Hello,

We supply measuring equipment to model makers, pattern shops and small foundries. We want a horizontal-arm coordinate measuring machine of our own, under computer control, and expect to sell 20 a year. It should be a middle-priced machine: accurate enough for large models and castings, without the price of a laboratory instrument.

The probe must travel 1950 mm along the table, 1200 mm across it and 1200 mm in height, at up to 150 mm/s on each axis. The arm's end carries up to 1 kg of head, probe and extensions. Our standard indexing head has a 16 mm shank with a clocking notch. The table must bear workpieces of 2 tonnes, and our clamps fit 14 mm T-slots. We need readings to 0.001 mm and, after correction in the controller, errors within 0.1 mm over the whole volume at 20 °C.

Customers' bays are 4 m by 4 m under a 3 m ceiling, and everything that moves must stay inside that. The floors allow 3.5 tonnes for the machine without its workpiece. The air carries some dust from plastic and modelling clay, and there is no compressed air.

The operator walks along with the probe, so screen, keyboard and joystick have to stay close to it. People will lean on the keyboard's support: allow 200 N anywhere on it. For setting up, the operator must also be able to move the arm by hand, across the table and in height.

The controller sits in a separate cabinet that we already have. It gives 48 V for the drives, 24 V for the controls, and 12 V and 5 V for screen and keyboard; no mains may reach the machine. If the power fails, the arm must stay at its height.

Please propose a design that can be assembled and serviced with ordinary workshop equipment.

Kind regards

---

**What the brief loads**

X runs along the table, Y across it and Z up. Three cases size the machine:

- **Arm at full reach.** The head then hangs 1540 mm beyond the front rollers.
- **Everything on the X rails.** Carriage, column, slide, arm, counterweight and operator station come to an estimated 371 kg.
- **A 2 t workpiece near one foot.** That foot may see 20 kN, a sixth of the plate's 27 kN and, with the carriage beside it, another 5 kN: about 30 kN.

I take 0.5 s to reach 150 mm/s, which is 0.3 m/s².

**Where the guides go**

| Choice | Taken | Alternative | Why it loses |
|---|---|---|---|
| X guide | two rails on the plate's side | rails on the table top | a 99.5 mm rail laid flat takes that much table and lies in the dust |
| X bearings | track rollers on ground bar | air bearings | no compressed air |
| Y motion | arm slides through the cross slide | whole column moves across | over 126 kg moves instead of 29 kg |
| Z weight | counterweight | motor alone | 63 kg needs 618 N; the 60 W drive gives 230 N |
| Drives | rack and pinion | toothed belt | up to 2 m of free belt would stretch with every change of force |

The plate is 2500 × 1541 × 350 mm, ribbed below, with two 14 mm T-slots. Its length follows from X: at the end of travel the outer rollers stand at 975 + 258 = 1233 mm from the middle, and the rail ends at 1250. Its width follows from Y: pointing down, the stylus starts 341 mm from the rails, and 341 + 1200 = 1541 mm. At 1290 mm, only 949 mm of Y would lie over the table. Six M30 × 1.5 screws level it. Their tops, 22 mm across at the face, carry 30 kN at 79 MPa.

Pockets of 388 × 455 mm between the ribs hold the plate to 2.8 t. One cross rib with its strip of the top has I ≈ 200 × 10⁶ mm⁴. If it carried all 20 kN in the middle of the 1334 mm between the rows of feet, it would bend 20,000 × 1334³ / (48 × 110,000 × 200 × 10⁶) = 0.045 mm, at about 9 MPa.

**Hanging the carriage on the plate's side**

Two blocks reach into the 155 mm gap between the rails. In each, one roller carries the weight on the lower rail, one presses up under the upper rail, and two pairs pinch the rails' lips. The column stands 190 mm outside the seats. With the arm back and someone leaning on the desk, the tipping moment is roughly 1.3 kN·m. Over 183 mm between the lip rollers and two blocks, that is about 3.5 kN per loaded roller. A 6000 bearing, rated just under 2 kN static, would be overloaded, so X has 47 mm track rollers. Their pins have 1 mm of throw for setting preload.

**Column and slide**

The column is a 110 × 140 × 6 tube, milled to 108 × 138, with four hardened corner tracks bonded on and ground in place. At the top of Z the slide's upper frame reaches 2255 mm. The column ends at 2335, which leaves 80 mm for stop and buffer. A brace with a screw adjuster trims the column's lean.

The counterweight is a 90 × 120 × 745 steel bar (63 kg) that runs inside the column on two ropes.

**An arm that droops predictably**

The arm is built like the column, 60 × 70 mm over its tracks, with I ≈ 0.93 × 10⁶ mm⁴. One kilogram at full reach bends it 10 × 1540² × (1540 + 382) / (3 × 210,000 × 0.93 × 10⁶) = 0.08 mm. Its own weight adds several times that. The droop therefore has to be mapped in the controller with the head fitted. A 20 mm rod inside the arm, pulled up by a screw, trims part of it.

The loaded front rollers see about 700 N between two, so 6000 bearings are enough here. Four frames hold eight each.

**Drives**

All three use a 42 mm servo, a 50:1 planetary gearbox and a 40 mm pinion. 150 mm/s needs 3580 rpm of the rated 5300.

| Axis | Motor | Rated force | Needed to accelerate |
|---|---|---|---|
| X | 100 W | 0.18 × 50 × 0.85 / 0.02 = 383 N | 371 × 0.3 = 111 N |
| Z | 60 W | 230 N | 126 × 0.3 = 38 N, plus 10 N payload |
| Y | 40 W | 153 N | 29 × 0.3 = 9 N |

The rest is for the rotors' own inertia, rolling friction and wipers. Z's spring-applied brake holds 0.5 × 50 / 0.02 = 1250 N, twice the slide's weight. Optical tapes read each axis directly, so errors in the racks do not enter the reading.

**Keeping the operator beside the probe**

Screen, keyboard and joystick ride on a jointed bracket on the carriage. Acetal discs under spring pressure hold its pivots, and stops limit them to 8° and 20° so that the station clears the slide. With 200 N at the desk's far end, the first pivot carries about 290 N·m. That is 190 MPa in its 25 mm C45 pin and 84 MPa in the link.

**Making twenty a year**

Patterns and simple jigs pay; hard tooling does not.

| Pieces | Material | Process and what it asks |
|---|---|---|
| Plate, carriage, pedestals | cast iron | sand cast; draft, machining stock on seats |
| Rails | steel C45 | sawn, lip hardened, ground |
| Column and arm tubes | structural steel S355 | sawn, milled on four faces |
| Tracks | steel C45 | sawn angle, hardened, bonded, ground together |
| Slide body | aluminium A356 | sand cast without a core |
| Roller blocks, frames, arm ends | aluminium 6061-T6 | milled; bores reamed in jigs |
| Roller pins, pinions | alloy steel 42CrMo4 | turned; pinions hobbed |
| Covers, hood | ABS | vacuum formed; draft, round edges |
| Trough, terminal box, desk | steel DC01 | laser cut and folded |
| Cable grips | PETG | printed |

Motors, racks, tapes, read heads, bearings, cable carriers, head, probe and monitor are bought.

**Six cables to a moving carriage**

Six sockets, no two taking the same plug, sit in a floor trough. A carrier with a 60 mm bend radius takes the cables to the carriage; the thickest is 10 mm. Two conduits arch over to the slide. A second carrier feeds the head cable through the hollow arm. Only 48 V and less comes in.

**Assembly and service**

1. Level the plate. Align the rails, then ream and dowel them through into it.
2. Run the carriage on from one end. Set preload and pinion mesh through hatches in its end walls, which the guards then close.
3. On the bench, put the counterweight into the column, where an M10 × 25 bolt through the column's wall holds it, and the slide over it, held by its brake. Raise them together and bolt the column on. The counterweight's bolt comes out once the ropes are on.
4. Slide in the arm, then fit its tail, cable carrier and head.
5. Fit covers, brace, cap, ropes and hood, then the operator station. Map the errors at 20 °C.

The slide's cover comes off in two halves, past the arm and conduits.

**Check against the brief**

| Target | Verdict |
|---|---|
| Travels 1950 / 1200 / 1200 | met, with buffers 5 mm beyond each end; over the table too: with the stylus pointing down, all 1200 mm of Y lies over the 1541 mm plate. In height, a 100 mm stylus would leave 1130 mm above it; the 30 mm one makes it 1130 + 70 = 1200 mm |
| 150 mm/s | met by calculation |
| 1 kg at the arm's end | carried, but it bends the arm by 0.08 of the 0.1 mm allowed, so every head and extension needs its own map |
| 16 mm shank, notch | met: 16 mm reamed bore, and the lever's tip sits in the notch |
| 2 t on the table | feet met at 79 MPa, where grey iron bears 600 MPa in compression; flatness under load to be tested |
| 14 mm T-slots | met; they lie 215 and 755 mm from the rails, so the outer 786 mm of the table has none; the buyer has to be asked whether a third slot is needed there |
| 0.001 mm readings | met by the tapes |
| 0.1 mm error | to be tested after mapping; how far someone leaning on the desk tilts the carriage, which no map corrects, has to be worked out |
| 4 × 4 m bay | met; moving parts sweep about 3.4 × 3.4 m |
| 3 m ceiling | met; hood 2.49 m, cable arch below 2.7 m with the slide up |
| 3.5 t | not shown yet: plate 2.77 t, rails and feet 0.25 t, moving parts 0.37 t, together 3.39 t; that leaves only 0.1 t, which a plate 4 % heavy would use up, so the first casting has to be weighed and, if heavy, the pattern changed for thinner walls |
| Dust | felt wipers on all three axes, though not on every track of the X rails: the lower rail's face and the backs of both lips still need them; life to be tested |
| 200 N on the desk | met; 190 MPa in the pivot pin, whose C45 yields at 305 MPa or more |
| Moving by hand | release buttons free Y and Z; effort through 50:1 to be tested |
| 48, 24, 12 and 5 V, no mains | met |
| Holds height without power | met: the brake holds 1250 N against 618 N of slide and 10 N of payload |
| Screen, keyboard and joystick close to the probe | met along the table; missed across it: the probe moves up to 2.5 m from the screen. The joystick box must lift off the desk, on a lead whose length and way past the arm's tail have to be worked out, and the keyboard, now plugged into the box, then needs a lead of its own; whether screen and keyboard may stay at the rails is a question to the buyer |
| Ordinary workshop equipment | met for assembly: hand tools, a drill and a hoist. Missed for the error map, which takes a measuring laser; who provides it is to be settled with the buyer. Raised with counterweight and slide on it, the column reaches just over 2335 mm, which leaves about 650 mm for the hoist under a 3 m ceiling. Put in from above, the counterweight would have to be lifted to 2335 + 745 = 3080 mm; the slide, 507 mm high with its rope tensioners, would reach 2842 mm and leave no room for the hoist |
| Middle price | not costed; parts and work have to be priced before release |

**Trade-offs and open points**

- Pointing down, the 30 mm stylus meets the table just at the bottom of Z, and a 100 mm one 70 mm earlier. Only the probe's signal stops the axis there; the controller still needs a lower limit for each stylus.
- Pointing down, the stylus cannot reach the 341 mm of table nearest the rails.
- The arm's tail sweeps 1.7 m behind the rails, where people must keep clear. The operator works on that side, so the axes run under power, in a program too, only while the three-position switch on the joystick box is held; how far each one runs on after its release has to be tested. Nothing in the model keeps bystanders out, so this hazard stays open until a barrier or scanner is added.
- X has no brake.
- Of the two stop dogs under the arm, the rear one meets nothing; the tail leg makes that stop.
- Some long pieces have their end edges broken by hand, and the terminal box is brushed by hand.

The model that follows still has a joystick box that is screwed to the desk. This holds up its release.

design.py (build123d, millimetres) builds the pieces and their assembly, and ends with product, the parts list, where each made piece names the folder of its shop programs. Part 1 of 5:

FILE: design.py
"""Horizontal-arm coordinate measuring machine, guided on the side of its plate. Travels X 1950, Y 1200, Z 1200."""

import math
from collections import namedtuple
from functools import cache

from build123d import *


X_TRAVEL, Y_TRAVEL, Z_TRAVEL = 1950, 1200, 1200
COLUMN_X, COLUMN_Y = -600, -190  # the column's axis; the rails' seat is y = 0
ARM_X, ARM_Z = 115, 1505  # the arm's axis: beside the column, above the floor
Y_BACK, Z_UP = 170, 465
TRIP, OVERRUN = 1, 5  # past each end of a travel: to the limit switch, and to the buffer
X_RANGE = (-X_TRAVEL / 2 - COLUMN_X - OVERRUN, X_TRAVEL / 2 - COLUMN_X + OVERRUN)
Y_RANGE = (-Y_BACK - OVERRUN, Y_TRAVEL - Y_BACK + OVERRUN)
Z_RANGE = (Z_UP - Z_TRAVEL - OVERRUN, Z_UP + OVERRUN)
Buffer = namedtuple("Buffer", "d high thread stud tapped", defaults=(0,))
X_BUFFER, Z_BUFFER, Y_BUFFER = Buffer(30, 20, 8, 12), Buffer(25, 20, 6, 10), Buffer(20, 20, 6, 10)

# Plate and feet
PLATE_L, PLATE_W, PLATE_TOP, PLATE_BOTTOM = 2500, 1541, 550, 200
SLAB, BAND, SKIRT_IN = 50, 85, 4  # the top's thickness; the machined band round it; the skirt stands back from the band
WALL_Y, SEAT_Y, SEAT_TOP = 53, 59.5, 262  # the wall between the rails, and the rebate for the rail carrier
POCKET, POCKET_GRID, POCKET_Y, RIB = (388, 455), (6, 3), 798.5, 18  # the ribbed underside
SLOTS_Y, SLOT, TEE = (215, 755), (14, 23), (24, 9)  # T-slots DIN 650, 14 mm: throat and depth, head
DRAFT, STOCK = 1, 3  # of the sand castings
FEET = [(x, y) for x in (-1020, 0, 1020) for y in (132, 1466)]
BOSS_D, SOCKET_D, SOCKET_DEPTH = 56, 24.5, 6  # the plate's bosses on the levelling screws
PEDESTAL, PEDESTAL_TOP, PEDESTAL_H, PEDESTAL_WALL = (170, 110), (110, 70), 125, 14
JACK_D, JACK_PITCH, JACK_L = 30, 1.5, 125
FIXING_HOLES = [(x, y) for x in (-500, 500) for y in (280, 1000)]  # M12

# X rails, ground from 100 x 30 bar
RAIL_H, RAIL_T = 99.5, 29.5
GAP_Z, GAP_H = 373, 155  # middle and height of the room between the rails
UPPER_Z, LOWER_Z = GAP_Z + (GAP_H + RAIL_H) / 2, GAP_Z - (GAP_H + RAIL_H) / 2
SCALE_Z, SCALE_GROOVE = 486, (19, 3)  # the tape lies between the rollers' lip and the screws
MASK_Z, MASK_GROOVE, MASK_T = 511, (26, 3), 2  # the dark strip that pulls off the upper rail's screws
SCREW_GROOVE, RAIL_STRIP = (51, 10), (50, 2)
RAIL_PITCH, RAIL_DOWEL = 145, 10
RAIL_SCREWS_X = [RAIL_PITCH * k for k in range(-8, 9)]
RAIL_DOWELS_X = [RAIL_PITCH * (k + 0.5) for k in range(-8, 9, 3)]
UPPER_SCREW_Z, LOWER_SCREW_Z = 515, 240
CARRIER_H = 69.5  # ground from 70 x 60 bar
CARRIER_Z = SEAT_TOP - CARRIER_H / 2  # up against the rebate's shoulder
TROUGH_Y, TROUGH_Z, TROUGH_T = (-30, 70), (5, 105), 2
HANGERS_X, HANGER_W, HANGER_T = (-400, 400), 50, 5  # on each length of trough
LANES = {"head": (5, -10), "X feedback": (6, -2), "slide feedback": (8, 8), "station": (8, 19), "X power": (8, 32), "slide power": (10, 44)}  # each cable's diameter and y
SOCKETS = [(x, z) for z in (30, 68) for x in (-590, -555, -520)]  # one for each cable, in the back of the left trough
GRIP_Y, GRIP_W, GRIP_H, GRIP_X, SQUEEZE = (-24, 62), 20, 16, (-525, -50), 0.4  # their cord grips, on the trough and on the driver
STOP_T, STOP_OFF, STOP_Y, STOP_Z = 12, 30, 37, 435

# Cable carriers. Each is screwed down at both ends, and rolls between the walls of its trough or channel in a loop that goes half as far as its axis.
Chain = namedtuple("Chain", "pitch width high inside pin links held bend")  # links in all, those that stay straight at the moving end, and those in the loop
X_CHAIN, Y_CHAIN = Chain(46, 93, 35, (77, 25), 10, 31, 4, 4), Chain(28, 32, 21, (24, 15), 5, 41, 15, 3)
X_CHAIN_Y, X_CHAIN_ENDS, X_CHAIN_FOOT = sum(TROUGH_Y) / 2, (210, 50), 60  # the end pivots on the base and on the carriage
Y_ANCHOR, Y_CHAIN_FOOT, Y_CHAIN_NECK = -447, 36, Y_CHAIN.pitch / 2  # the end pivot on the slide

# Carriage
APRON_L, APRON_Y, APRON_Z, APRON_WALL = 700, (70, 155), (40, 560), 12
APRON_TOP_WALL = 30
NOSE_Y, NOSE_W, NOSE_Z = -415, 336, (435, 547)
CONSOLE_W, CONSOLE_BOTTOM, CONSOLE_WALL, CONSOLE_TOP_WALL, NOSE_WALL = 672, 255, 9, 24, 20
CORNER_R, EDGE_R = 15, 8
THROAT = (260, 170, 385)  # the opening between apron and console: width, height, middle
PAD_Y = 105  # the seats of the roller blocks
COLUMN_SEAT, BRACE_SEAT, POST_SEAT = 550, 545, 547
BOX_Z, BOX_T, BOX_IN = 330, 1.5, 22  # the terminal box under the console
BLOCK_X, BLOCK_STEP, BLOCK_H, BLOCK_Y = (165, 280), 225, 150, (-85, -25, 46)  # roller blocks
SIDE_ROLLER_X, WEIGHT_ROLLER_X, SIDE_ROLLER_UP = 258, 195, 8
GUARD_OFF, GUARD_T, GUARD_Y, DRIVER_T = 65, 3, (-80, 15), 3
HATCH_PLAY = 2  # each guard closes a hatch in the apron's end wall

# Rollers on eccentric pins
Roller = namedtuple("Roller", "bore outside width ring rim journal length groove clip throw")
SMALL = Roller(10, 26, 8, 15.1, 2.5, 14, 50, 9.6, 1, 0.5)  # 6000, DIN 471 10 x 1
LARGE = Roller(17, 47, 17.5, 25, 6, 25, 60, 16.2, 1, 1)  # track roller LR5203, DIN 471 17 x 1
SHEAVE = Roller(17, 35, 10, 22.8, 2.5, 20, 70, 16.2, 1, 0)  # 6003, DIN 471 17 x 1
FIT, NIP, TOUCH = 0.03, 0.01, 0.02  # play of a journal; interference of a seat; oil film
SEAT_END = 4  # a seat stands past its bearing
PIN_FLAT, FLAT_AT, FLAT_W, FLAT_SCREWS = 8, 51, 10, 13  # an X pin's flat: from its axis, from its shoulder, its width; the pitch of the two screws on it

# Roller frames of the cross slide
Frame = namedtuple("Frame", "a b u v u_level v_level bolt dowel")  # half sizes of the guide and of the frame; levels of the pins along u and v
Z_FRAME = Frame(60, 75, 106, 125, 14, 30, (48, 114), (20, 114))
Y_FRAME = Frame(30, 35, 76, 100, 30, 14, (22, 89), (0, 89))
FRAME_T, TRACK_IN, ROLLER_ROOM, WINDOW_R = 44, 12, 3, 5.5
Z_FRAMES_Z, Y_FRAMES_Y = (-111, 241), 161  # their inner faces, from the arm's axis and the column's
WEB_X, Z_FLANGE_X, Y_FLANGE_X = (64, 80), -58, 150
Z_FLANGE, Y_FLANGE = (103, 125), (79, 99)
FELT_T, RAIL_WIPER = 5, (92, 11, 6)

# Drives: module 1 racks, gearmotors 50:1
MODULE, TEETH, BACKLASH, RATIO = 1, 40, 0.1, 50
PITCH_R, TOOTH = MODULE * TEETH / 2, math.pi * MODULE
RACK_H, RACK_W, RACK_FOOT = 9, 9, 4  # height, width of the teeth and of the foot, thickness of the foot
RACK_BACK = PITCH_R + RACK_H - MODULE
X_RACK, YZ_RACK = 665, 399  # teeth
PINION_Z, PINION_W, HUB_D, HUB_L, SHAFT_D = 3, 10, 26, 9, 12
Key = namedtuple("Key", "width out way")  # parallel keys DIN 6885; key and keyway over the shaft
SHAFT_KEY, TAIL_KEY = Key(4, 1.5, 1.8), Key(2, 0.8, 1)
BRACKET_W, BRACKET_T, BRACKET_REACH, BRACKET_FOOT = 42, 8, 44, (10, 58)
X_BRACKET_REACH, X_BRACKET_FOOT = 54, (20, 130)
MOTOR_D, MOTOR_FLANGE, MOTOR_HOLES, PILOT_D = 42, 6, 35, 28
GEARBOX_L, ENCODER_L, MOTOR_L = 50, 18, {100: 80, 60: 65, 40: 55}  # by watts
ROTOR_D, TAIL_D, BRAKE_D, BRAKE_L, BRAKE_CIRCLE = 20, 6, 46, 25, 40
BRAKE_TAIL, KNOB_TAIL = 10, 38

# Scales and limit switches
TAPE_T, TAPE_W, HEAD_GAP, SENSOR_H = 1, 18, 1, 25
SHIM_T, FLAG_SIZE = 1.5, (20, 8, 2)  # the shim is peeled to set the read head's gap; a switch is set by its nut
SWITCH_FACE = FLAG_SIZE[2] + HEAD_GAP - SENSOR_H
READ_HEAD, SWITCH_AT, SENSOR_PLATE, SENSOR_SCREW = (36, 16), (38, 5), (124, 30, 3), 56  # a buffer can give 16 before a flag reaches the read head
Z_SENSOR_Z, Y_SENSOR_Y = 175, 100
BOARD, BOARD_CORNER, BOARD_HOLES, BOARD_UP = (120, 80, 1.6), 3, (110, 70), 10
PLUGS = {"power": (-26, 27), "feedback": (25, 27), "control": (-41, 10),
         "brake": (-52, -12), "motor 1": (-41, -12), "motor 2": (-30, -12), "encoder 1": (-15, -12), "encoder 2": (3, -12), "scale 1": (23, -12), "scale 2": (45, -12),
         "limit 1": (-42, -29), "limit 2": (-29, -29), "limit 3": (-16, -29), "limit 4": (-3, -29), "halt": (11, -29), "release 1": (24, -29), "release 2": (34, -29), "lamp": (44, -29)}

# Column, brace, cable post, cap
Tube = namedtuple("Tube", "size wall r")  # hollow section EN 10219, as rolled
COLUMN_TUBE, ARM_TUBE = Tube((110, 140), 6, 12), Tube((50, 60), 4, 6)
SKIM, BOND = 1, 0.2  # milled off each face of both tubes; the glue under a track
BEAD = (10, 1.5)  # radius and depth of a relief for a tube's seam
COLUMN, COLUMN_WALL, COLUMN_TOP = [size - 2 * SKIM for size in COLUMN_TUBE.size], COLUMN_TUBE.wall - SKIM, 2335
TRACK_T, COLUMN_TRACK, ARM_TRACK, WELD_ROOM = 6 - BOND, (25, 40), (20, 20), 12
FOOT, FOOT_T, FOOT_BOLTS = (200, 250), 20, (160, 200)
COLUMN_Z = COLUMN_SEAT + FOOT_T
Z_SCALE = (605, 2205)
BRACE, BRACE_WALL, BRACE_Y, BRACE_TOP, BRACE_LEAN = 50, 3, -322, 2282, 1.3
BRACE_FOOT, POST_FOOT, PLATE_T, PLUG_T = (120, 76), (100, 100), 10, 20
POST, POST_WALL, POST_AT, POST_TOP = (50, 60), 3, (-186, -217), 1440
CAP_T, PLUG_H, HOOD_H, HOOD_WALL, HOOD_DRAFT = 30, 40, 121, 2.3, 3
CAP_Z = COLUMN_TOP + CAP_T
HOOD = [(-42, -385), (42, -385), (70, -350), (82, -105), (135, -62), (135, 62), (82, 105), (-52, 105), (-82, 75), (-82, -105), (-70, -350)]
HOOD_POSTS, HOOD_POST_L = [(0, -230), (-35, 0)], 120
ROPE_X, ROPE_Y, ROPE_D, AXLE_Z = 98, 40, 4, 2420  # ropes
ROPE_STUD, ROPE_HOLE, TERMINAL_L = (-14, 20, 55), 12, 62  # a rope's M8 stud: its tip, its thread's end and its top; the holes that it passes
PULLEY_D, PULLEY_W, PULLEY_BLOCK = 104, 16, (50, 60, 80)
WEIGHT, WEIGHT_Z, PAD, PAD_LEVELS, PAD_ASIDE = (90, 120, 745), 795, (40, 3), (300, 680), 25  # counterweight
Z_STOP_AT = (-26, -113)

# Covers of the cross slide, from the column's axis and the arm's
SEAM_X, FACE_X, BACK_X, COVER_Y, COVER_STEP = 72, 240, -215, 228, 4
COVER_Z, EAVES_Z, RIDGE_Y, RIDGE_X = (-176, 319), (-152, 257), 137, (-175, 160)
BACK_CORNER = ((-95, 219), (-215, 110))
COVER_R, COVER_DRAFT, FRONT_WALL, BACK_WALL = 12, 2, 4, 3.9
CONE_D, CONE_H, KNOB_D, KNOB_L, KNOB_CAP = (148, 60), 32, 50, 37, 36
KNOB_GAP, CLUTCH, CLUTCH_PUSH = 4.5, (12, 22, 22), 2  # behind the knob; its clutch's hub, sleeve and length
COVER_POSTS, COVER_MOUNTS, MOUNT = (196, 70), (50, 68), Buffer(15, 15, 4, 10, 4)
PANEL, PANEL_AT, PANEL_T = (180, 90), (80, -65), 1
BUTTONS, LAMP_AT = [(25, -58), (110, -43), (110, -88)], (49, 199)
ARCH_AT, ARCH_LEG, ARCH_TOP, CONDUIT_D = (-135, -50), (-195, -260), 2145, 30
CONDUIT_PITCH, CONDUIT_GRIP = CONDUIT_D + 1, ((-22, 45), 76, 15)

# Arm, from its axis
ARM, ARM_WALL, ARM_ENDS = [size - 2 * SKIM for size in ARM_TUBE.size], ARM_TUBE.wall - SKIM, (-1275, 535)
END_L, SPIGOT_L, SPIGOT_PLAY = 72, 30, 0.25
ROD_D, ROD_X, ROD_Z, DUCT_D, DUCT_X, DUCT_Z = 20, -5, -5, 16, 11, 10  # sag rod and cable duct
SAG_Y, Y_SCALE = -1000, (-990, 330)
LEG, CHAIN_X, CHAIN_Z = (30, 45, 98), 9.5, -119  # the chain lies on its side
CHANNEL, CHANNEL_WALL, CHANNEL_X, CHANNEL_Y, COLLAR_L, COLLAR_WALL = (90, 40), 5, 37.5, (-840, 205), (8, 20), 3
DOG, DOGS_Y, Y_BUFFER_AT = (16, 60, 22), (-1217, 137), (LEG[0] / 2, -77)
Y_PIN_AT, Y_PIN, Y_PIN_RUBBER = (-78, -49), (8.4, 14, 45), 20  # the stop under the cover that the front dog meets
HEAD_Y, MOUNT_W, MOUNT_FLANGE, SHANK_D = 701, 30, 12, 16
SHANK_NOTCH, SHANK_NOTCH_Z = (12, 2), 5  # the lever's tip in it clocks the head and keeps it from dropping
HEAD_D, HEAD_Z, TILT_Z, PROBE_D, STYLUS_L = 62, (-85, -35), -117, 13.2, 30

# Operator station
PIVOT_AT, PIVOT_Z, LINK_ANGLES, LINK_L = (0, -445), 494, (-9, -69, 45), (226, 350, 410)
PIVOT_T, LINK_W, LINK_T, SWING, ELBOW = 30, 48, 30, (0, 8), (0, 20)
PIVOT_D, PIVOT_HEAD, PIVOT_NIP, PIVOT_PLAY, DISC_D, DISC_T, CAP_DISC_T = 25, (32, 3), 0.04, 0.06, 45, 1, 4  # pivot pins and their friction discs
STOP_R, STOP_PIN, STOP_PIN_IN = 35, (10, 20), 13
CAP_DOWEL, CAP_DOWEL_R, CAP_DOWEL_IN = (4, 12), 8.5, 8  # two of them key each cap to its pin
DISC_SPRING, SPRING_SET = (8.2, 16, 0.9, 1.25), 0.25  # DIN 2093 A 16: bore, outside, thickness, free height; pressed by this it gives 970 N
TUBE, TUBE_WALL, UPRIGHT, UPRIGHT_Z, TONGUE_L, HOSE_D = 30, 2, 35, (479, 742), 42, 22
DESK_ANGLE, DESK_TILT, DESK_Z, DESK_X, DESK_Y, DESK_T, DESK_LIP = 38, 22, 746, (-88, 91), (-320, 310), 3, 13
SPINE, KEYBOARD, PENDANT_SIZE = (40, 400, 10), (170, 480, 14), (176, 105, 42)
STEM_D, STEM_Z, SCREEN_ANGLE, SCREEN_TILT, SCREEN = 20, 433, 34, 21, (405, 320, 22)
STEM_SEAT, STEM_STEPS = (6.1, 4), (0, 15, 30)  # holes for the lever's tip, one for each height of the desk
SWIVEL, TRAY_T = (140, 60, 60), 8
SIDE_AT, SIDE_ANGLE, SIDE_BLOCK, SIDE_OUT, SIDE_TUBE_UP = (-118, 484), 218, (70, 55, 20), 37, 17  # the second arm, with an empty sleeve

# On the plate
SPHERE_D, SPHERE_H = 30, 330
BEAM, BEAM_AT, BEAM_SCREWS_X = (1440, 75, 55), (-160, 695), (-462.5, 612.5)


# Holes. Threads are ISO metric; each table is drilled in the piece and read by its programs.

X, Y, Z = Vector(1, 0, 0), Vector(0, 1, 0), Vector(0, 0, 1)
PITCH = {2: 0.4, 3: 0.5, 4: 0.7, 5: 0.8, 6: 1, 8: 1.25, 10: 1.5, 12: 1.75, 16: 2}
CLEAR = {3: 3.4, 4: 4.5, 5: 5.5, 6: 6.6, 8: 9, 10: 11, 12: 13.5}
POINT = 0.3  # height of a drill's point over its diameter
LEAD_IN = 0.5
Bore = namedtuple("Bore", "at way d depth kind through screw counterbore sink pitch", defaults=(None, None, None, None))


def drilled(points, way, d, depth, through=True):
    return [Bore(Vector(p), way, d, depth, "drill", through) for p in points]


def clearance(points, way, screw, depth, counterbore=None, sink=None):
    return [Bore(Vector(p), way, CLEAR[screw], depth, "drill", True, screw, counterbore, sink) for p in points]


def tapped(points, way, d, depth, through=False, pitch=None):
    return [Bore(Vector(p), way, d, depth, "tap", through, pitch=pitch or PITCH[d]) for p in points]


def reamed(points, way, d, depth, through=True):
    return [Bore(Vector(p), way, d, depth, "ream", through, sink=d + 2 * LEAD_IN) for p in points]


def moved(place, point):
    return (place * Pos(point)).position


def turned(place, way):
    return moved(place, way) - place.position


def under(holes, places, depth, through=False, gap=0):
    """The holes that the screws and dowels of a piece go into, when it lies at these places."""
    table = []
    for place in places:
        for hole in holes:
            mouth, way = [moved(place, hole.at + hole.way * (hole.depth + gap))], turned(place, hole.way)
            table += tapped(mouth, way, hole.screw, depth, through) if hole.screw else reamed(mouth, way, hole.d, depth, through)
    return table


def core_size(hole):
    """Diameter and depth of what is drilled before the tap or reamer."""
    if hole.kind == "tap":
        return round(hole.d - hole.pitch + 0.001, 1), hole.depth + (0 if hole.through else 3 * hole.pitch)
    if hole.kind == "ream":
        return hole.d - (0.2 if hole.d < 13 else 0.5), hole.depth + (0 if hole.through else 1)
    return hole.d, hole.depth


def drill(holes):
    """Cuts a table of holes into the piece that is being built."""
    cutters = []
    for hole in holes:
        (core, deep), r = core_size(hole), hole.d / 2
        line = [(0, -0.5), (r, -0.5)]
        if hole.counterbore:
            line = [(0, -0.5), (hole.counterbore[0] / 2, -0.5), (hole.counterbore[0] / 2, hole.counterbore[1]), (r, hole.counterbore[1])]
        elif hole.sink:
            line = [(0, -0.5), (hole.sink / 2 + 0.5, -0.5), (r, hole.sink / 2 - r)]
        if hole.through:
            line += [(r, hole.depth + 0.5), (0, hole.depth + 0.5)]
        else:
            steps = {"drill": [(r, deep)], "ream": [(r, deep), (core / 2, deep)], "tap": [(r, hole.depth), (core / 2, hole.depth), (core / 2, deep)]}
            line += [*steps[hole.kind], (0, deep + POINT * core)]
        section = Face(Wire.make_polygon([(x, 0, z) for x, z in line]))
        cutters.append(Solid.revolve(section, 360, Axis.Z).moved(Plane(hole.at, z_dir=hole.way).location))
    add(cutters, mode=Mode.SUBTRACT)


def facing(point, way, x=None):
    """A place whose z axis points that way."""
    return Plane(Vector(point), x_dir=x, z_dir=way).location


def heads(holes, places, lift=0):
    """Where the screws of these holes sit."""
    return [place * facing(h.at + h.way * ((h.counterbore[1] if h.counterbore else 0) - lift), -h.way) for place in places for h in holes]


def exits(holes, places, beyond=0):
    """The far ends of these holes, facing back."""
    return [place * facing(h.at + h.way * (h.depth + beyond), -h.way) for place in places for h in holes]


def corners(x, y, z=0):
    return [(i * x, j * y, z) for i in (-1, 1) for j in (-1, 1)]


def tan(angle):
    return math.tan(math.radians(angle))


def polar(r, angle):
    return Vector(r * math.cos(math.radians(angle)), r * math.sin(math.radians(angle)))


# Features, each added to the piece that is being built

def block(xs, ys, zs, mode=Mode.ADD):
    with Locations((sum(xs) / 2, sum(ys) / 2, sum(zs) / 2)):
        Box(abs(xs[1] - xs[0]), abs(ys[1] - ys[0]), abs(zs[1] - zs[0]), mode=mode)


def both(size):
    return (-size / 2, size / 2)


def round_bar(d, z0, z1, at=Location(), mode=Mode.ADD):
    with Locations(at * Pos(0, 0, (z0 + z1) / 2)):
        Cylinder(d / 2, abs(z1 - z0), mode=mode)


def outline(points, r=0, plane=Plane.XY):
    """A polygon with rounded corners; a third number is that corner's own radius."""
    with BuildSketch(plane) as shape:
        Polygon(*[p[:2] for p in points], align=None)
        for point in points:
            if radius := (point[2] if len(point) > 2 else r):
                fillet(shape.vertices().sort_by_distance((*point[:2], 0))[0], radius)
    return shape.sketch


def oblong(xs, ys, r=0, plane=Plane.XY):
    return outline([(xs[0], ys[0]), (xs[1], ys[0]), (xs[1], ys[1]), (xs[0], ys[1])], r, plane)


def prism(sketch, way, mode=Mode.ADD, taper=0):
    extrude(sketch, amount=way.length, dir=way.normalized(), taper=taper, mode=mode)


def spun(profile, mode=Mode.ADD):
    """Revolves a line of (radius, z) about z."""
    revolve(outline(profile, 0, Plane.XZ), Axis.Z, mode=mode)


def tapered(sections, mode=Mode.ADD):
    loft(sections, ruled=True, mode=mode)


def inset(points, by):
    """A counter-clockwise polygon, drawn in by so much."""
    points, inner = [Vector(p) for p in points], []
    for before, here, after in zip(points[-1:] + points, points, points[1:] + points[:1]):
        m, n = Z.cross(here - before).normalized(), Z.cross(after - here).normalized()
        inner.append(tuple(here + (m + n) * (by / (1 + m.dot(n))))[:2])
    return inner


def leg_plane(a, b, t, angle):
    """The underside of a flange bent up (or down, if negative) from the edge a to b of a sheet on z = 0 that lies to the edge's left. The inside radius is t."""
    a, along = Vector(a), (Vector(b) - Vector(a)).normalized()
    pivot = Axis(a + Z * (2 * t if angle > 0 else -t), along * (-1 if angle > 0 else 1))
    swing = lambda point: Vector(Vertex(*point).rotate(pivot, abs(angle)))
    return Plane(swing(a), x_dir=along, z_dir=swing(a) - swing(a + Z)), pivot


def flange(a, b, t, angle, leg):
    """Bends a flange from that edge. leg: its length, or its outline as (along the edge, out from the bend)."""
    plane, pivot = leg_plane(a, b, t, angle)
    a, b = Vector(a), Vector(b)
    revolve(Face(Wire.make_polygon([a, b, b + Z * t, a + Z * t])), pivot, abs(angle))
    shape = outline(leg, 0, plane) if isinstance(leg, list) else oblong((0, (b - a).length), (0, leg), 0, plane)
    prism(shape, plane.z_dir * -t)


def tube(size, wall, r, z0, z1, plane=Plane.XY):
    prism(oblong(both(size[0]), both(size[1]), r, plane.offset(z0)), plane.z_dir * (z1 - z0))
    prism(oblong(both(size[0] - 2 * wall), both(size[1] - 2 * wall), r - wall, plane.offset(z0)), plane.z_dir * (z1 - z0), Mode.SUBTRACT)


def guide_tube(raw, z0, z1, plane=Plane.XY):
    """Hollow section with its four faces milled straight and square."""
    tube(*raw, z0, z1, plane)
    prism(oblong(*[both(size - 2 * SKIM) for size in raw.size], 0, plane.offset(z0)), plane.z_dir * (z1 - z0), Mode.INTERSECT)


def seam_relief(width, z0, z1, at=Location()):
    """In the -x face of a plug that goes into a guide tube."""
    round_bar(2 * BEAD[0], z0, z1, at * Pos(BEAD[1] - BEAD[0] - width / 2, 0), Mode.SUBTRACT)


def hexagon(flats, z0, z1, mode=Mode.ADD):
    with BuildSketch(Plane.XY.offset(z0)) as shape:
        RegularPolygon(flats / 2, 6, major_radius=False)
    prism(shape.sketch, Z * (z1 - z0), mode)


# Standard parts

CAP_HEAD = {3: (5.5, 2.5), 4: (7, 3), 5: (8.5, 4), 6: (10, 5), 8: (13, 6), 10: (16, 8), 12: (18, 10)}  # diameter, key
BUTTON_HEAD = {3: (5.7, 1.65, 2), 4: (7.6, 2.2, 2.5), 5: (9.5, 2.75, 3), 6: (10.5, 3.3, 4)}
SUNK_HEAD = {3: (6.7, 2), 4: (9, 2.5), 6: (13.4, 4), 8: (17.9, 5)}
HEXAGON_HEAD = {6: (10, 4)}  # across flats, height
SPACER = {3: (5.5, 6), 5: (8, 8), 6: (10, 10)}  # across flats, stud
LEVER = {6: (45, 14, 10, 4, 20, 30), 8: (63, 18.5, 13, 6, 26, 39)}  # length; diameters of hub and seat; heights of seat, hub and tip


@cache
def cap_screw(d, length):
    head, key = CAP_HEAD[d]
    with BuildPart() as screw:
        spun([(0, -length), (0.4 * d, -length), (d / 2, 0.1 * d - length), (d / 2, 0), (head / 2, 0), (head / 2, 0.9 * d), (head / 2 - 0.1 * d, d), (0, d)])
        hexagon(key, 0.45 * d, d, Mode.SUBTRACT)
    return screw.part


@cache
def button_screw(d, length):
    head, high, key = BUTTON_HEAD[d]
    with BuildPart() as screw:
        spun([(0, -length), (0.4 * d, -length), (d / 2, 0.1 * d - length), (d / 2, 0), (head / 2, 0), (head / 2, 0.15 * high), (0.4 * head, 0.65 * high), (0.24 * head, high), (0, high)])
        hexagon(key, 0.3 * high, high, Mode.SUBTRACT)
    return screw.part


@cache
def sunk_screw(d, length):
    head, key = SUNK_HEAD[d]
    with BuildPart() as screw:
        spun([(0, -length), (0.4 * d, -length), (d / 2, 0.1 * d - length), (d / 2, (d - head) / 2), (head / 2, 0), (0, 0)])
        hexagon(key, -0.45 * d, 0, Mode.SUBTRACT)
    return screw.part


@cache
def hexagon_screw(d, length):
    flats, high = HEXAGON_HEAD[d]
    with BuildPart() as screw:
        spun([(0, -length), (0.4 * d, -length), (d / 2, 0.1 * d - length), (d / 2, 0), (0, 0)])
        hexagon(flats, 0, high)
    return screw.part


@cache
def set_screw(d, length):
    with BuildPart() as screw:
        spun([(0, -length), (0.38 * d, -length), (d / 2, 0.12 * d - length), (d / 2, 0), (0, 0)])
        hexagon(d / 2, -0.6 * d, 0, Mode.SUBTRACT)
    return screw.part


@cache
def nut(d, flats, high):
    with BuildPart() as part:
        hexagon(flats, 0, high)
        Hole(d / 2)
    return part.part


@cache
def ring(bore, outside, width):
    """A washer, spacer sleeve, dowel or bearing ring."""
    with BuildPart() as part:
        spun([(bore / 2, 0), (outside / 2, 0), (outside / 2, width), (bore / 2, width)])
    return part.part


@cache
def bearing(size):
    """A sealed ball bearing in one: rings and sunk seals."""
    r, s, t, u, w = size.bore / 2, size.ring / 2, size.outside / 2 - size.rim, size.outside / 2, size.width
    with BuildPart() as part:
        spun([(r, 0), (s, 0), (s, 0.5), (t, 0.5), (t, 0), (u - 0.3, 0), (u, 0.3), (u, w - 0.3), (u - 0.3, w), (t, w), (t, w - 0.5), (s, w - 0.5), (s, w), (r, w)])
    return part.part


@cache
def circlip(size):
    inner, back, lug = size.groove / 2, 1 + size.bore / 12, 2.6 + size.bore / 14
    with BuildPart() as part:
        with BuildSketch():
            with Locations((0, 0.2 * back)):
                Circle(inner + 0.8 * back)
            with Locations((0, -0.6 * inner)):
                Rectangle(8.4, inner + lug, align=(Align.CENTER, Align.MAX))
            Circle(inner + lug, mode=Mode.INTERSECT)
            Circle(inner, mode=Mode.SUBTRACT)
            Rectangle(2.4, inner + 2 * lug, align=(Align.CENTER, Align.MAX), mode=Mode.SUBTRACT)
        extrude(amount=size.clip)
    return part.part


@cache
def disc_spring():
    """As it sits, pressed."""
    bore, outside, t, free = DISC_SPRING
    with BuildPart() as part:
        spun([(outside / 2, 0), (outside / 2, t), (bore / 2, free - SPRING_SET), (bore / 2, free - SPRING_SET - t)])
    return part.part


@cache
def spacer(d, length):
    """A hexagon standoff: its stud points down, its tapped end up."""
    with BuildPart() as part:
        hexagon(SPACER[d][0], 0, length)
        round_bar(d, -SPACER[d][1], 0)
        round_bar(d, length - 2 * d, length, mode=Mode.SUBTRACT)
    return part.part


@cache
def buffer(size):
    """A rubber buffer with its stud below."""
    with BuildPart() as part:
        round_bar(size.d, 0, size.high)
        chamfer(part.edges().sort_by(Axis.Z)[-1], 1)
        round_bar(size.thread, -size.stud, 0)
        if size.tapped:
            round_bar(size.thread, size.high - size.tapped, size.high, mode=Mode.SUBTRACT)
    return part.part


@cache
def clamp_lever(d, stud):
    length, hub, collar, seat, high, tip = LEVER[d]
    with BuildPart() as lever:
        spun([(0, -stud), (d / 2, -stud), (d / 2, 0), (collar / 2, 0), (collar / 2, seat), (hub / 2, seat), (0.44 * hub, high), (0, high)])
        prism(outline([(0, high / 2), (length, tip - 0.4 * hub, 2), (length, tip, 2), (0, high - 2)], 0, Plane.XZ.offset(-0.3 * hub)), Y * -0.6 * hub)
    return lever.part


def grommet(hole, bore, panel, flange=2):
    with BuildPart() as part:
        r = hole / 2 + 2.5
        spun([(bore / 2, flange), (r, flange), (r, 0), (hole / 2, 0), (hole / 2, -panel), (r, -panel), (r, -panel - flange), (bore / 2, -panel - flange)])
    return part.part


def hose_fitting():
    with BuildPart() as part:
        spun([(9, -10), (12.5, -10), (12.5, 0), (16, 0), (16, 22), (12, 22), (12, 4), (9, 4)])
    return part.part


# Where the links and the drives lie

CARRIAGE = Pos(COLUMN_X, COLUMN_Y, 0)
SLIDE = CARRIAGE * Pos(0, 0, ARM_Z)
ARM_AXIS = SLIDE * Pos(ARM_X, 0, 0)
FLIPS = [Rot(0, 0, 0), Rot(0, 0, 180), Rot(0, 180, 0), Rot(180, 0, 0)]
BLOCKS = [Pos(0, -COLUMN_Y, GAP_Z) * Rot(0, turn, 0) for turn in (0, 180)]  # on the carriage
Z_FRAMES = [Pos(0, 0, Z_FRAMES_Z[1]), Pos(0, 0, Z_FRAMES_Z[0]) * Rot(180, 0, 0)]  # on the slide
Y_FRAMES = [facing((ARM_X, side * Y_FRAMES_Y, 0), Y * side, X) for side in (-1, 1)]
# A drive's origin is on its bracket's face, z toward the pinion, y toward the rack.
X_DRIVE = facing((BLOCK_STEP - X_BRACKET_REACH, RACK_BACK - COLUMN_Y, 475), Z, -X)  # on the carriage
Z_DRIVE = facing((-COLUMN[0] / 2 - RACK_BACK, 27, Z_FRAMES_Z[1] - BRACKET_REACH), -Y, -Z)  # on the slide
Y_DRIVE = facing((ARM_X + PINION_Z + RACK_W, BRACKET_REACH - Y_FRAMES_Y, -ARM[1] / 2 - RACK_BACK), -X, -Y)
X_RACK_AT, Z_RACK_AT, Y_RACK_AT = [drive * Pos(-(teeth + 0.5) * TOOTH, 0, 0) for drive, teeth in ((CARRIAGE * X_DRIVE, 522), (SLIDE * Z_DRIVE, 154), (SLIDE * Y_DRIVE, 66))]
X_BRACKET, Z_BRACKET, Y_BRACKET = X_DRIVE * Rot(0, 0, 180), Z_DRIVE * Rot(0, 0, 180), Y_DRIVE
# A sensor plate's origin is on the face toward the scale, z away from it, x along the travel.
X_TAPE_Y = SCALE_GROOVE[1] - RAIL_T - TAPE_T
X_SENSOR = facing((0, X_TAPE_Y - SENSOR_H - COLUMN_Y, SCALE_Z), -Y, X)
Z_SENSOR = facing((COLUMN[0] / 2 + TAPE_T + SENSOR_H, 0, Z_SENSOR_Z), X, Z)
Y_SENSOR = facing((ARM_X, Y_SENSOR_Y, ARM[1] / 2 + TAPE_T + SENSOR_H), Z, Y)
X_BOARD = facing((-50, -352, BOX_Z + BOX_T + BOARD_UP), Z, X)  # on the floor of the terminal box
Z_BOARD = facing((WEB_X[1] + BOARD_UP, 66, 172), X, Z)


# Drives, scales and boards, the same on all three axes

# The play of these two holes sets the pinion's mesh.
BRACKET_SCREWS = [hole._replace(d=7) for hole in clearance([(BRACKET_REACH - BRACKET_FOOT[0], y, 10 - BRACKET_FOOT[1]) for y in (-11, 11)], X, 6, BRACKET_FOOT[0])]
MOTOR_SCREWS = clearance(corners(MOTOR_HOLES / 2, MOTOR_HOLES / 2, -BRACKET_T - MOTOR_FLANGE), Z, 3, MOTOR_FLANGE)
MOTOR_SEAT = under(MOTOR_SCREWS, [Location()], BRACKET_T, True) + reamed([(0, 0, -BRACKET_T)], Z, PILOT_D, BRACKET_T)
BRACKET_HOLES = BRACKET_SCREWS + MOTOR_SEAT
# X's mesh is set on the rails, by the play of two screws through the roller block.
X_BRACKET_SCREWS = clearance([(BLOCK_X[1], RACK_BACK, z) for z in (-16, 16)], -X, 8, BLOCK_X[1] - BLOCK_STEP)
X_BRACKET_HOLES = under(X_BRACKET_SCREWS, [X_BRACKET.inverse() * BLOCKS[0]], X_BRACKET_FOOT[0], True) + MOTOR_SEAT
HUB_MIDDLE = PINION_Z + PINION_W + HUB_L / 2
PINION_HOLES = tapped([(HUB_D / 2, 0, HUB_MIDDLE)], -X, 4, (HUB_D - SHAFT_D) / 2 + 1, True)
KNOB_THREAD = tapped([(0, 0, -BRACKET_T - GEARBOX_L - MOTOR_L[40] - ENCODER_L - KNOB_TAIL)], Z, 3, 8)
BRAKE_SCREWS = [hole._replace(d=3.2) for hole in clearance([polar(BRAKE_CIRCLE / 2, a) - Z * BRAKE_L for a in (90, 210, 330)], Z, 3, BRAKE_L)]
HEAD_SCREWS = clearance([(x, 0, SENSOR_PLATE[2]) for x in (-14, 14)], -Z, 3, SENSOR_PLATE[2])
SWITCH_HOLES = tapped([(s * SWITCH_AT[0], s * SWITCH_AT[1], SENSOR_PLATE[2]) for s in (-1, 1)], -Z, 8, SENSOR_PLATE[2], True, 1)
READ_HEAD_HOLES = under(HEAD_SCREWS, [Location()], 7, gap=SHIM_T)
SENSOR_HOLES = HEAD_SCREWS + drilled([(0, 0, SENSOR_PLATE[2])], -Z, 9, SENSOR_PLATE[2])
Z_SENSOR_SCREWS = clearance([(x, 0, SENSOR_PLATE[2]) for x in both(2 * SENSOR_SCREW)], -Z, 4, SENSOR_PLATE[2])
X_SENSOR_SCREWS = clearance([(x, 0, 0) for x in both(2 * SENSOR_SCREW)], Z, 4, SENSOR_PLATE[2])
Y_SENSOR_EDGE = [(Y_FRAMES_Y - Y_SENSOR_Y - 2 * SENSOR_PLATE[2], y) for y in both(40)]
Y_SENSOR_SCREWS = clearance([(Y_SENSOR_EDGE[0][0] + SENSOR_PLATE[2], y, 17) for y in (-13, 13)], X, 4, SENSOR_PLATE[2])
BOARD_SCREWS = [Bore(Vector(p), -Z, 3.2, BOARD[2], "drill", True, 3) for p in corners(BOARD_HOLES[0] / 2, BOARD_HOLES[1] / 2, BOARD[2])]


def rack_screws(teeth):
    count = round(teeth * TOOTH / 200)
    return clearance([(25 + k * (teeth * TOOTH - 50) / count, RACK_BACK - RACK_FOOT, PINION_Z + 1.5 * RACK_W) for k in range(count + 1)], Y, 3, RACK_FOOT)


def key(d, size, z0, z1):
    block((0, d / 2 + size.out), both(size.width - FIT), (z0, z1))


def keyway(d, size, z0, z1):
    block((0, d / 2 + size.way), both(size.width), (z0, z1), Mode.SUBTRACT)


def motor_bracket(reach, foot, holes):
    inner = reach - foot[0]
    with BuildPart() as bracket:
        section = [(-BRACKET_W / 2, 0), (reach, 0), (reach, -foot[1]), (inner, -foot[1]), (inner, -BRACKET_T, 8), (-BRACKET_W / 2, -BRACKET_T)]
        prism(outline(section, 0, Plane.XZ.offset(-BRACKET_W / 2)), Y * -BRACKET_W)
        drill(holes)
    return bracket.part


@cache
def make_motor_bracket():
    return motor_bracket(BRACKET_REACH, BRACKET_FOOT, BRACKET_HOLES)


def make_x_motor_bracket():
    return motor_bracket(X_BRACKET_REACH, X_BRACKET_FOOT, X_BRACKET_HOLES)


@cache
def make_pinion():
    base, tip, root = PITCH_R * math.cos(math.radians(20)), PITCH_R + MODULE, PITCH_R - 1.25 * MODULE
    roll = lambda r: math.tan(math.acos(min(base / r, 1))) - math.acos(min(base / r, 1))
    half = lambda r: math.degrees((TOOTH / 2 - BACKLASH) / (2 * PITCH_R) + roll(PITCH_R) - roll(r))
    with BuildPart() as pinion:
        with BuildSketch(Plane.XY.offset(PINION_Z)):
            with BuildLine():
                for k in range(TEETH):
                    a, b = 360 * k / TEETH, 360 * (k + 1) / TEETH
                    ThreePointArc([polar(r, a - half(r)) for r in (root, PITCH_R, tip)])
                    Line(polar(tip, a - half(tip)), polar(tip, a + half(tip)))
                    ThreePointArc([polar(r, a + half(r)) for r in (tip, PITCH_R, root)])
                    Line(polar(root, a + half(root)), polar(root, b - half(root)))
            make_face()
        extrude(amount=PINION_W)
        round_bar(HUB_D, PINION_Z, PINION_Z + PINION_W + HUB_L)
        Hole(SHAFT_D / 2)
        keyway(SHAFT_D, SHAFT_KEY, PINION_Z, PINION_Z + PINION_W + HUB_L)
        drill(PINION_HOLES)
    return pinion.part


@cache
def make_rack(teeth):
    tip, root = PITCH_R - MODULE, PITCH_R + 1.25 * MODULE
    wide, narrow = TOOTH / 4 + MODULE * tan(20), TOOTH / 4 - 1.25 * MODULE * tan(20)
    gaps = [((k + 0.5) * TOOTH + x, y, PINION_Z) for k in range(teeth) for x, y in ((-wide, tip), (-narrow, root), (narrow, root), (wide, tip))]
    length = teeth * TOOTH
    with BuildPart() as rack:
        block((0, length), (RACK_BACK - RACK_FOOT, RACK_BACK), (PINION_Z + RACK_W, PINION_Z + 2 * RACK_W))
        drill(rack_screws(teeth))
        extrude(Face(Wire.make_polygon([(0, RACK_BACK, PINION_Z), (0, tip, PINION_Z), *gaps, (length, tip, PINION_Z), (length, RACK_BACK, PINION_Z)])), RACK_W, Z)
    return rack.part


def motor_end(watts):
    return -BRACKET_T - GEARBOX_L - MOTOR_L[watts] - ENCODER_L


def make_motor_case(watts, brake=False):
    face, r, end = -BRACKET_T, MOTOR_D / 2, motor_end(watts)
    seams = [(r - dr, z + dz) for z in (face - GEARBOX_L, end + ENCODER_L) for dr, dz in ((0, 1), (0.7, 0), (0, -1))]
    with BuildPart() as case:
        spun([(0, face + 4), ((PILOT_D - FIT) / 2, face + 4), ((PILOT_D - FIT) / 2, face), (r, face), *seams, (r, end), (0, end)])
        prism(oblong(both(BRACKET_W), both(BRACKET_W), 4, Plane.XY.offset(face)), Z * -MOTOR_FLANGE)
        if brake:
            round_bar(BRAKE_D, end, end + 6)
            drill(under(BRAKE_SCREWS, [Pos(0, 0, end)], 6, True))
        round_bar(TAIL_D + 0.06, end, 0, mode=Mode.SUBTRACT)
        round_bar(SHAFT_D + 0.06, face - 8, 0, mode=Mode.SUBTRACT)
        round_bar(24.2, face - 18.1, face - 7.9, mode=Mode.SUBTRACT)
        round_bar(ROTOR_D + 1, end + ENCODER_L + 3.9, face - GEARBOX_L - 3.9, mode=Mode.SUBTRACT)
        drill(MOTOR_SCREWS)
    return case.part


@cache
def make_motor_output():
    top = PINION_Z + PINION_W + HUB_L - 1
    with BuildPart() as output:
        round_bar(24, -BRACKET_T - 18, -BRACKET_T - 8)
        round_bar(SHAFT_D - FIT, -BRACKET_T - 8, top)
        chamfer(output.edges().sort_by(Axis.Z)[-1], LEAD_IN)
        key(SHAFT_D, SHAFT_KEY, top - 17, top - 1)
    return output.part


def make_motor_rotor(watts, tail, holes=()):
    """tail: how far its keyed shaft stands out behind."""
    end = motor_end(watts)
    with BuildPart() as rotor:
        round_bar(TAIL_D - FIT, end - tail, -BRACKET_T - 18.5)
        round_bar(ROTOR_D, end + ENCODER_L + 4, -BRACKET_T - GEARBOX_L - 4)
        if tail > 0:
            key(TAIL_D, TAIL_KEY, end - tail + 1, end - tail + 9)
        if holes:
            drill(holes)
    return rotor.part


def make_brake_body():
    with BuildPart() as body:
        spun([(17, 0), (BRAKE_D / 2, 0), (BRAKE_D / 2, 1 - BRAKE_L), (BRAKE_D / 2 - 1, -BRAKE_L), (6, -BRAKE_L), (6, -4.2), (17, -4.2)])
        drill(BRAKE_SCREWS)
    return body.part


def make_brake_disc():
    with BuildPart() as disc:
        spun([(TAIL_D / 2, -0.1), (16, -0.1), (16, -4.1), (5.5, -4.1), (5.5, -9), (TAIL_D / 2, -9)])
        keyway(TAIL_D, TAIL_KEY, -9, 0)
    return disc.part


@cache
def make_sensor_plate():
    with BuildPart() as plate:
        prism(oblong(both(SENSOR_PLATE[0]), both(SENSOR_PLATE[1]), 4), Z * SENSOR_PLATE[2])
        drill(SENSOR_HOLES + SWITCH_HOLES + Z_SENSOR_SCREWS)
    return plate.part


def make_sensor_bracket():
    (x, y0), (_, y1) = Y_SENSOR_EDGE
    with BuildPart() as bracket:
        prism(outline([(-48, y0, 4), (x, y0), (x, y1), (-48, y1, 4)]), Z * SENSOR_PLATE[2])
        flange(*Y_SENSOR_EDGE, SENSOR_PLATE[2], 90, 17)
        drill(SENSOR_HOLES + SWITCH_HOLES + Y_SENSOR_SCREWS)
    return bracket.part


@cache
def make_read_head():
    with BuildPart() as head:
        prism(oblong(both(READ_HEAD[0]), both(READ_HEAD[1]), 2, Plane.XY.offset(-SHIM_T)), Z * (HEAD_GAP + SHIM_T - SENSOR_H))
        round_bar(7, -SHIM_T, 6)
        drill(READ_HEAD_HOLES)
    return head.part


@cache
def make_shim():
    with BuildPart() as shim:
        prism(oblong(both(READ_HEAD[0]), both(READ_HEAD[1]), 2), Z * -SHIM_T)
        for hole in SENSOR_HOLES:
            round_bar(hole.d, -SHIM_T, 0, Pos(hole.at.X, hole.at.Y), Mode.SUBTRACT)
    return shim.part


@cache
def make_limit_switch():
    with BuildPart() as switch:
        round_bar(8, SWITCH_FACE, 10)
        chamfer(switch.edges().filter_by(GeomType.CIRCLE), LEAD_IN)
    return switch.part


@cache
def strip(length, width, thickness):
    """A scale tape, limit flag or felt wiper, lying on z = 0."""
    with BuildPart() as part:
        block(both(length), both(width), (0, thickness))
    return part.part


@cache
def make_junction_board():
    with BuildPart() as board:
        prism(oblong(both(BOARD[0]), both(BOARD[1]), BOARD_CORNER), Z * BOARD[2])
        drill(BOARD_SCREWS)
    return board.part


@cache
def panel_part(d, bezel, front, back):
    """A socket, button, lamp or hose fitting: its bezel on z = 0, its threaded barrel below."""
    with BuildPart() as part:
        spun([(0, -back), (d / 2, -back), (d / 2, 0), (bezel / 2, 0), (bezel / 2, front - 1.5), (bezel / 2 - 1.5, front), (0.36 * d, front), (0.36 * d, front - 1), (0, front - 1)])
    return part.part


# Plate, feet and rails

UPPER_RAIL_SCREWS = clearance([(x, MASK_GROOVE[1] - RAIL_T, UPPER_SCREW_Z) for x in RAIL_SCREWS_X], Y, 8, RAIL_T - MASK_GROOVE[1], (14, 8.5))
LOWER_RAIL_SCREWS = clearance([(x, SCREW_GROOVE[1] - RAIL_T, LOWER_SCREW_Z) for x in RAIL_SCREWS_X], Y, 8, RAIL_T - SCREW_GROOVE[1])
# The dowels' holes are reamed through rail and plate together, once the rail is clocked straight and the gap is gauged.
UPPER_RAIL_DOWELS, LOWER_RAIL_DOWELS = [reamed([(x, screws[0].at.Y, screws[0].at.Z) for x in RAIL_DOWELS_X], Y, RAIL_DOWEL, screws[0].depth) for screws in (UPPER_RAIL_SCREWS, LOWER_RAIL_SCREWS)]
STRIP_SCREWS = clearance([hole.at - Y * RAIL_STRIP[1] for hole in LOWER_RAIL_SCREWS], Y, 8, RAIL_STRIP[1])
RACK_HOLES = under(rack_screws(X_RACK), [X_RACK_AT], 6)
TROUGH_L, TROUGH_W, TROUGH_H = PLATE_L / 2 - 2, TROUGH_Y[1] - TROUGH_Y[0], TROUGH_Z[1] - TROUGH_Z[0]
TROUGHS = [Pos(x, sum(TROUGH_Y) / 2, TROUGH_Z[0]) for x in both(PLATE_L / 2)]
WALL_STUDS = drilled([(x + dx, TROUGH_W / 2, 80) for x in HANGERS_X for dx in (-15, 15)], -Y, 5, TROUGH_T)  # clinched flush, so that the chain passes them
SOCKET_HOLES = drilled([(x, TROUGH_W / 2, z) for x, z in SOCKETS], -Y, 20.5, TROUGH_T)
GRIP_HOLES = clearance([(0, y, GRIP_H) for y in (GRIP_Y[0] + 6, GRIP_Y[1] - 6)], -Z, 4, GRIP_H)
TROUGH_GRIP = Pos(GRIP_X[0], -sum(TROUGH_Y) / 2, TROUGH_T)
TROUGH_STUDS = drilled([at.position for at in exits(GRIP_HOLES, [TROUGH_GRIP])], -Z, 4, TROUGH_T)
X_ANCHOR_AT = Pos(X_CHAIN_ENDS[0], X_CHAIN_Y, TROUGH_Z[0] + TROUGH_T + X_CHAIN.high / 2) * Rot(0, 0, -90)
X_FOOT_T = (X_CHAIN.high - X_CHAIN.inside[1]) / 2
X_FOOT_HOLES = {s: tapped([(x, s * (X_CHAIN_FOOT - 15), s * X_CHAIN.high / 2) for x in (-25, 25)], Z * -s, 4, X_FOOT_T, True) for s in (-1, 1)}  # of the anchor, and of the moving end
X_ANCHOR_SCREWS = clearance([moved(TROUGHS[1].inverse() * X_ANCHOR_AT, hole.at - Z * TROUGH_T) for hole in X_FOOT_HOLES[-1]], Z, 4, TROUGH_T)
HANGERS = [Pos(s * PLATE_L / 4 + x, TROUGH_Y[1] - HANGER_T, CARRIER_Z - CARRIER_H / 2 - HANGER_T) for s in (-1, 1) for x in HANGERS_X]
HANGER_SCREWS = clearance([(x, -18, 0) for x in (-14, 14)], Z, 6, HANGER_T)
HANGER_HOLES = clearance([moved(HANGERS[0].inverse() * TROUGHS[0], hole.at + Y * HANGER_T) for hole in WALL_STUDS[:2]], -Y, 5, HANGER_T)
CARRIER_HOLES = drilled([(x, 0, LOWER_SCREW_Z) for x in RAIL_SCREWS_X], Y, CLEAR[8], SEAT_Y) + under(LOWER_RAIL_DOWELS, [Location()], SEAT_Y, True) + under(HANGER_SCREWS, HANGERS, 14)
STOP_PLATES = [facing((s * (PLATE_L / 2 + STOP_OFF + STOP_T / 2), 0, STOP_Z), X, Y) for s in (-1, 1)]
STOP_SCREWS = [clearance([(y, 49, s * STOP_T / 2) for y in (110, 170)], Z * -s, 10, STOP_T) for s in (-1, 1)]
STOP_BUFFER_HOLE = tapped([(STOP_Y, 0, STOP_T / 2)], -Z, X_BUFFER.thread, STOP_T, True)
CLAMP_HOLES = tapped([(x, y, PLATE_TOP) for x, y in FIXING_HOLES], -Z, 12, 22) + drilled([(x, y, PLATE_TOP) for x, y in FIXING_HOLES], -Z, 6.6, SLAB)
LIFTING_HOLES = drilled([(x, WALL_Y - 2, 400) for x in (-720, 720)], Y, 70, 58) + [
    hole for s in (-1, 1) for y, z, d in ((315, 412, 60), (1100, 412, 60), (620, 327, 25), (150, 355, 45)) for hole in drilled([(s * (PLATE_L / 2 - 2), y, z)], X * -s, d, 52)]
PLATE_HOLES = under(UPPER_RAIL_SCREWS, [Location()], 20) + under(LOWER_RAIL_SCREWS, [Location()], 21, gap=SEAT_Y) + [
    hole for holes, place in zip(STOP_SCREWS, STOP_PLATES) for hole in under(holes, [place], 21, gap=STOP_OFF)]
PLATE_DOWELS = under(UPPER_RAIL_DOWELS, [Location()], 20) + under(LOWER_RAIL_DOWELS, [Location()], 22, gap=SEAT_Y)
PEDESTAL_HEAD = 22
PEDESTAL_HOLES = drilled([(0, 0, PEDESTAL_H)], -Z, JACK_D + 1, PEDESTAL_HEAD)
JACK_COLLAR = (45, JACK_L - 28, JACK_L - 8)  # diameter, from, to
JACK_HOLES = drilled([(JACK_COLLAR[0] / 2, 0, JACK_L - 18)], -X, 10, JACK_COLLAR[0])

JACK_PROFILE = [(JACK_D / 2 - 1.5, 0), (JACK_D / 2, 1.5), (JACK_D / 2, JACK_COLLAR[1] - 4), (JACK_D / 2 - 1.2, JACK_COLLAR[1] - 4), (JACK_D / 2 - 1.2, JACK_COLLAR[1]), (JACK_COLLAR[0] / 2, JACK_COLLAR[1]),
                (JACK_COLLAR[0] / 2, JACK_COLLAR[2]), (12, JACK_COLLAR[2]), (12, JACK_L - 1), (11, JACK_L)]


@cache
def plate_casting():
    """The plate as it leaves the sand, with stock on its top and its band."""
    top, over = Plane.XY.offset(PLATE_TOP + STOCK), STOCK + 1
    depth = PLATE_TOP - SLAB - PLATE_BOTTOM
    with BuildPart() as pocket:
        prism(oblong(both(POCKET[0]), both(POCKET[1]), 30), Z * depth, taper=1.5 * DRAFT)
        fillet(pocket.edges().group_by(Axis.Z)[-1], 8)
    with BuildPart() as casting:
        prism(oblong(both(PLATE_L + 2 * over), (WALL_Y - 3, PLATE_W + over), 0, top), Z * -(BAND + STOCK), taper=DRAFT)
        prism(oblong(both(PLATE_L + 2 * over), (-over, SEAT_Y), 0, top), Z * -(SLAB + STOCK), taper=DRAFT)
        prism(oblong(both(PLATE_L - 2 * SKIRT_IN), (WALL_Y, PLATE_W - SKIRT_IN), 0, Plane.XY.offset(PLATE_TOP - BAND)), Z * (PLATE_BOTTOM + BAND - PLATE_TOP), taper=DRAFT)
        with Locations((0, POCKET_Y, PLATE_BOTTOM)):
            with GridLocations(POCKET[0] + RIB, POCKET[1] + RIB, *POCKET_GRID):
                add(pocket.part, mode=Mode.SUBTRACT)
        for x, y in FEET:
            ys = (y - 50, y + BOSS_D / 2) if y < POCKET_Y else (y - BOSS_D / 2, y + 55)
            tapered([oblong((x - BOSS_D / 2 - grow, x + BOSS_D / 2 + grow), (ys[0] - grow, ys[1] + grow), 24, Plane.XY.offset(PLATE_BOTTOM + z)) for z, grow in ((0, 0), (depth + 5, 6))])
    return casting.part


def make_plate():
    with BuildPart() as plate:
        add(plate_casting())
        block(both(PLATE_L), (0, PLATE_W), (0, PLATE_TOP), Mode.INTERSECT)
        block(both(PLATE_L), (0, SEAT_Y), (0, SEAT_TOP), Mode.SUBTRACT)
        for y in SLOTS_Y:
            block(both(PLATE_L), (y - SLOT[0] / 2, y + SLOT[0] / 2), (PLATE_TOP - SLOT[1], PLATE_TOP), Mode.SUBTRACT)
            block(both(PLATE_L), (y - TEE[0] / 2, y + TEE[0] / 2), (PLATE_TOP - SLOT[1], PLATE_TOP - SLOT[1] + TEE[1]), Mode.SUBTRACT)
        for x, y in FEET:
            round_bar(SOCKET_D, PLATE_BOTTOM, PLATE_BOTTOM + SOCKET_DEPTH, Pos(x, y), Mode.SUBTRACT)
        drill(PLATE_HOLES + PLATE_DOWELS + LIFTING_HOLES + CLAMP_HOLES[:4])
        drill(CLAMP_HOLES[4:])
    return plate.part


def pedestal_body(wall, top):
    sizes = [[a + (b - a) * z / PEDESTAL_H - 2 * wall for a, b in zip(PEDESTAL, PEDESTAL_TOP)] + [z] for z in (0, top)]
    with BuildPart() as body:
        tapered([oblong(both(x), both(y), 12 - wall / 2, Plane.XY.offset(z)) for x, y, z in sizes])
        fillet(body.edges().group_by(Axis.Z)[-1], 4)
    return body.part


def make_pedestal():
    with BuildPart() as pedestal:
        add(pedestal_body(0, PEDESTAL_H))
        add(pedestal_body(PEDESTAL_WALL, PEDESTAL_H - PEDESTAL_HEAD), mode=Mode.SUBTRACT)
        drill(PEDESTAL_HOLES)
    return pedestal.part


def make_levelling_screw():
    with BuildPart() as screw:
        spun([(0, 0), *JACK_PROFILE, (0, JACK_L)])
        drill(JACK_HOLES)
    return screw.part


def rail(middle, grooves, holes):
    with BuildPart() as part:
        block(both(PLATE_L), (-RAIL_T, 0), (middle - RAIL_H / 2, middle + RAIL_H / 2))
        for z, (width, depth) in grooves:
            block(both(PLATE_L), (-RAIL_T, depth - RAIL_T), (z - width / 2, z + width / 2), Mode.SUBTRACT)
        drill(holes)
    return part.part


def make_upper_rail():
    return rail(UPPER_Z, [(SCALE_Z, SCALE_GROOVE), (MASK_Z, MASK_GROOVE)], UPPER_RAIL_SCREWS + UPPER_RAIL_DOWELS + RACK_HOLES)


def make_lower_rail():
    return rail(LOWER_Z, [(LOWER_Z, SCREW_GROOVE)], LOWER_RAIL_SCREWS + LOWER_RAIL_DOWELS)


def make_rail_strip():
    """The dark strip that spreads the screws' load in the lower rail."""
    with BuildPart() as part:
        block(both(PLATE_L), (STRIP_SCREWS[0].at.Y, LOWER_RAIL_SCREWS[0].at.Y), [LOWER_Z + z for z in both(RAIL_STRIP[0])])
        drill(STRIP_SCREWS)
    return part.part


def make_rail_carrier():
    with BuildPart() as carrier:
        block(both(PLATE_L), (0, SEAT_Y), (CARRIER_Z - CARRIER_H / 2, CARRIER_Z + CARRIER_H / 2))
        drill(CARRIER_HOLES)
    return carrier.part


def make_trough():
    x, y = TROUGH_L / 2, TROUGH_W / 2 - 2 * TROUGH_T
    with BuildPart() as trough:
        block((-x, x), (-y, y), (0, TROUGH_T))
        for s in (-1, 1):
            flange((s * x, s * y), (-s * x, s * y), TROUGH_T, 90, TROUGH_H - 2 * TROUGH_T)
        drill(WALL_STUDS + SOCKET_HOLES + TROUGH_STUDS + X_ANCHOR_SCREWS)
    return trough.part


def make_cord_grip():
    with BuildPart() as grip:
        prism(oblong(both(GRIP_W), GRIP_Y, 3), Z * GRIP_H)
        for d, y in LANES.values():
            block(both(GRIP_W), [y + side for side in both(d - SQUEEZE)], (0, d + 1), Mode.SUBTRACT)
        drill(GRIP_HOLES)
    return grip.part


def make_trough_hanger():
    with BuildPart() as hanger:
        block(both(HANGER_W), (-30, 0), (0, HANGER_T))
        flange((HANGER_W / 2, 0), (-HANGER_W / 2, 0), HANGER_T, -90, 110)
        drill(HANGER_SCREWS + HANGER_HOLES)
    return hanger.part


def make_stop_plate():
    with BuildPart() as plate:
        prism(outline([(STOP_Y - 14, -18), (70, -18), (190, 28), (190, 66), (STOP_Y - 14, 66)], 6, Plane.XY.offset(-STOP_T / 2)), Z * STOP_T)
        drill(STOP_SCREWS[1] + STOP_BUFFER_HOLE)
    return plate.part


# Cable carriers. A link lies along y, pivots about x and bends toward z.

def loop_height(chain):
    """Between the middles of the two runs."""
    return chain.pitch / math.sin(math.pi / 2 / chain.bend)


def loop_place(chain, ends):
    """Where the loop starts, with the end pivots at these places."""
    return (sum(ends) + (chain.links - chain.bend) * chain.pitch) / 2


def straight_links(chain, start):
    return [start * Pos(0, k * chain.pitch, 0) for k in range(chain.held)]


def loop_links(chain, start):
    turn = 180 / chain.bend
    links = [start * Rot(turn / 2, 0, 0)]
    while len(links) < chain.bend:
        links.append(links[-1] * Pos(0, chain.pitch, 0) * Rot(turn, 0, 0))
    return links
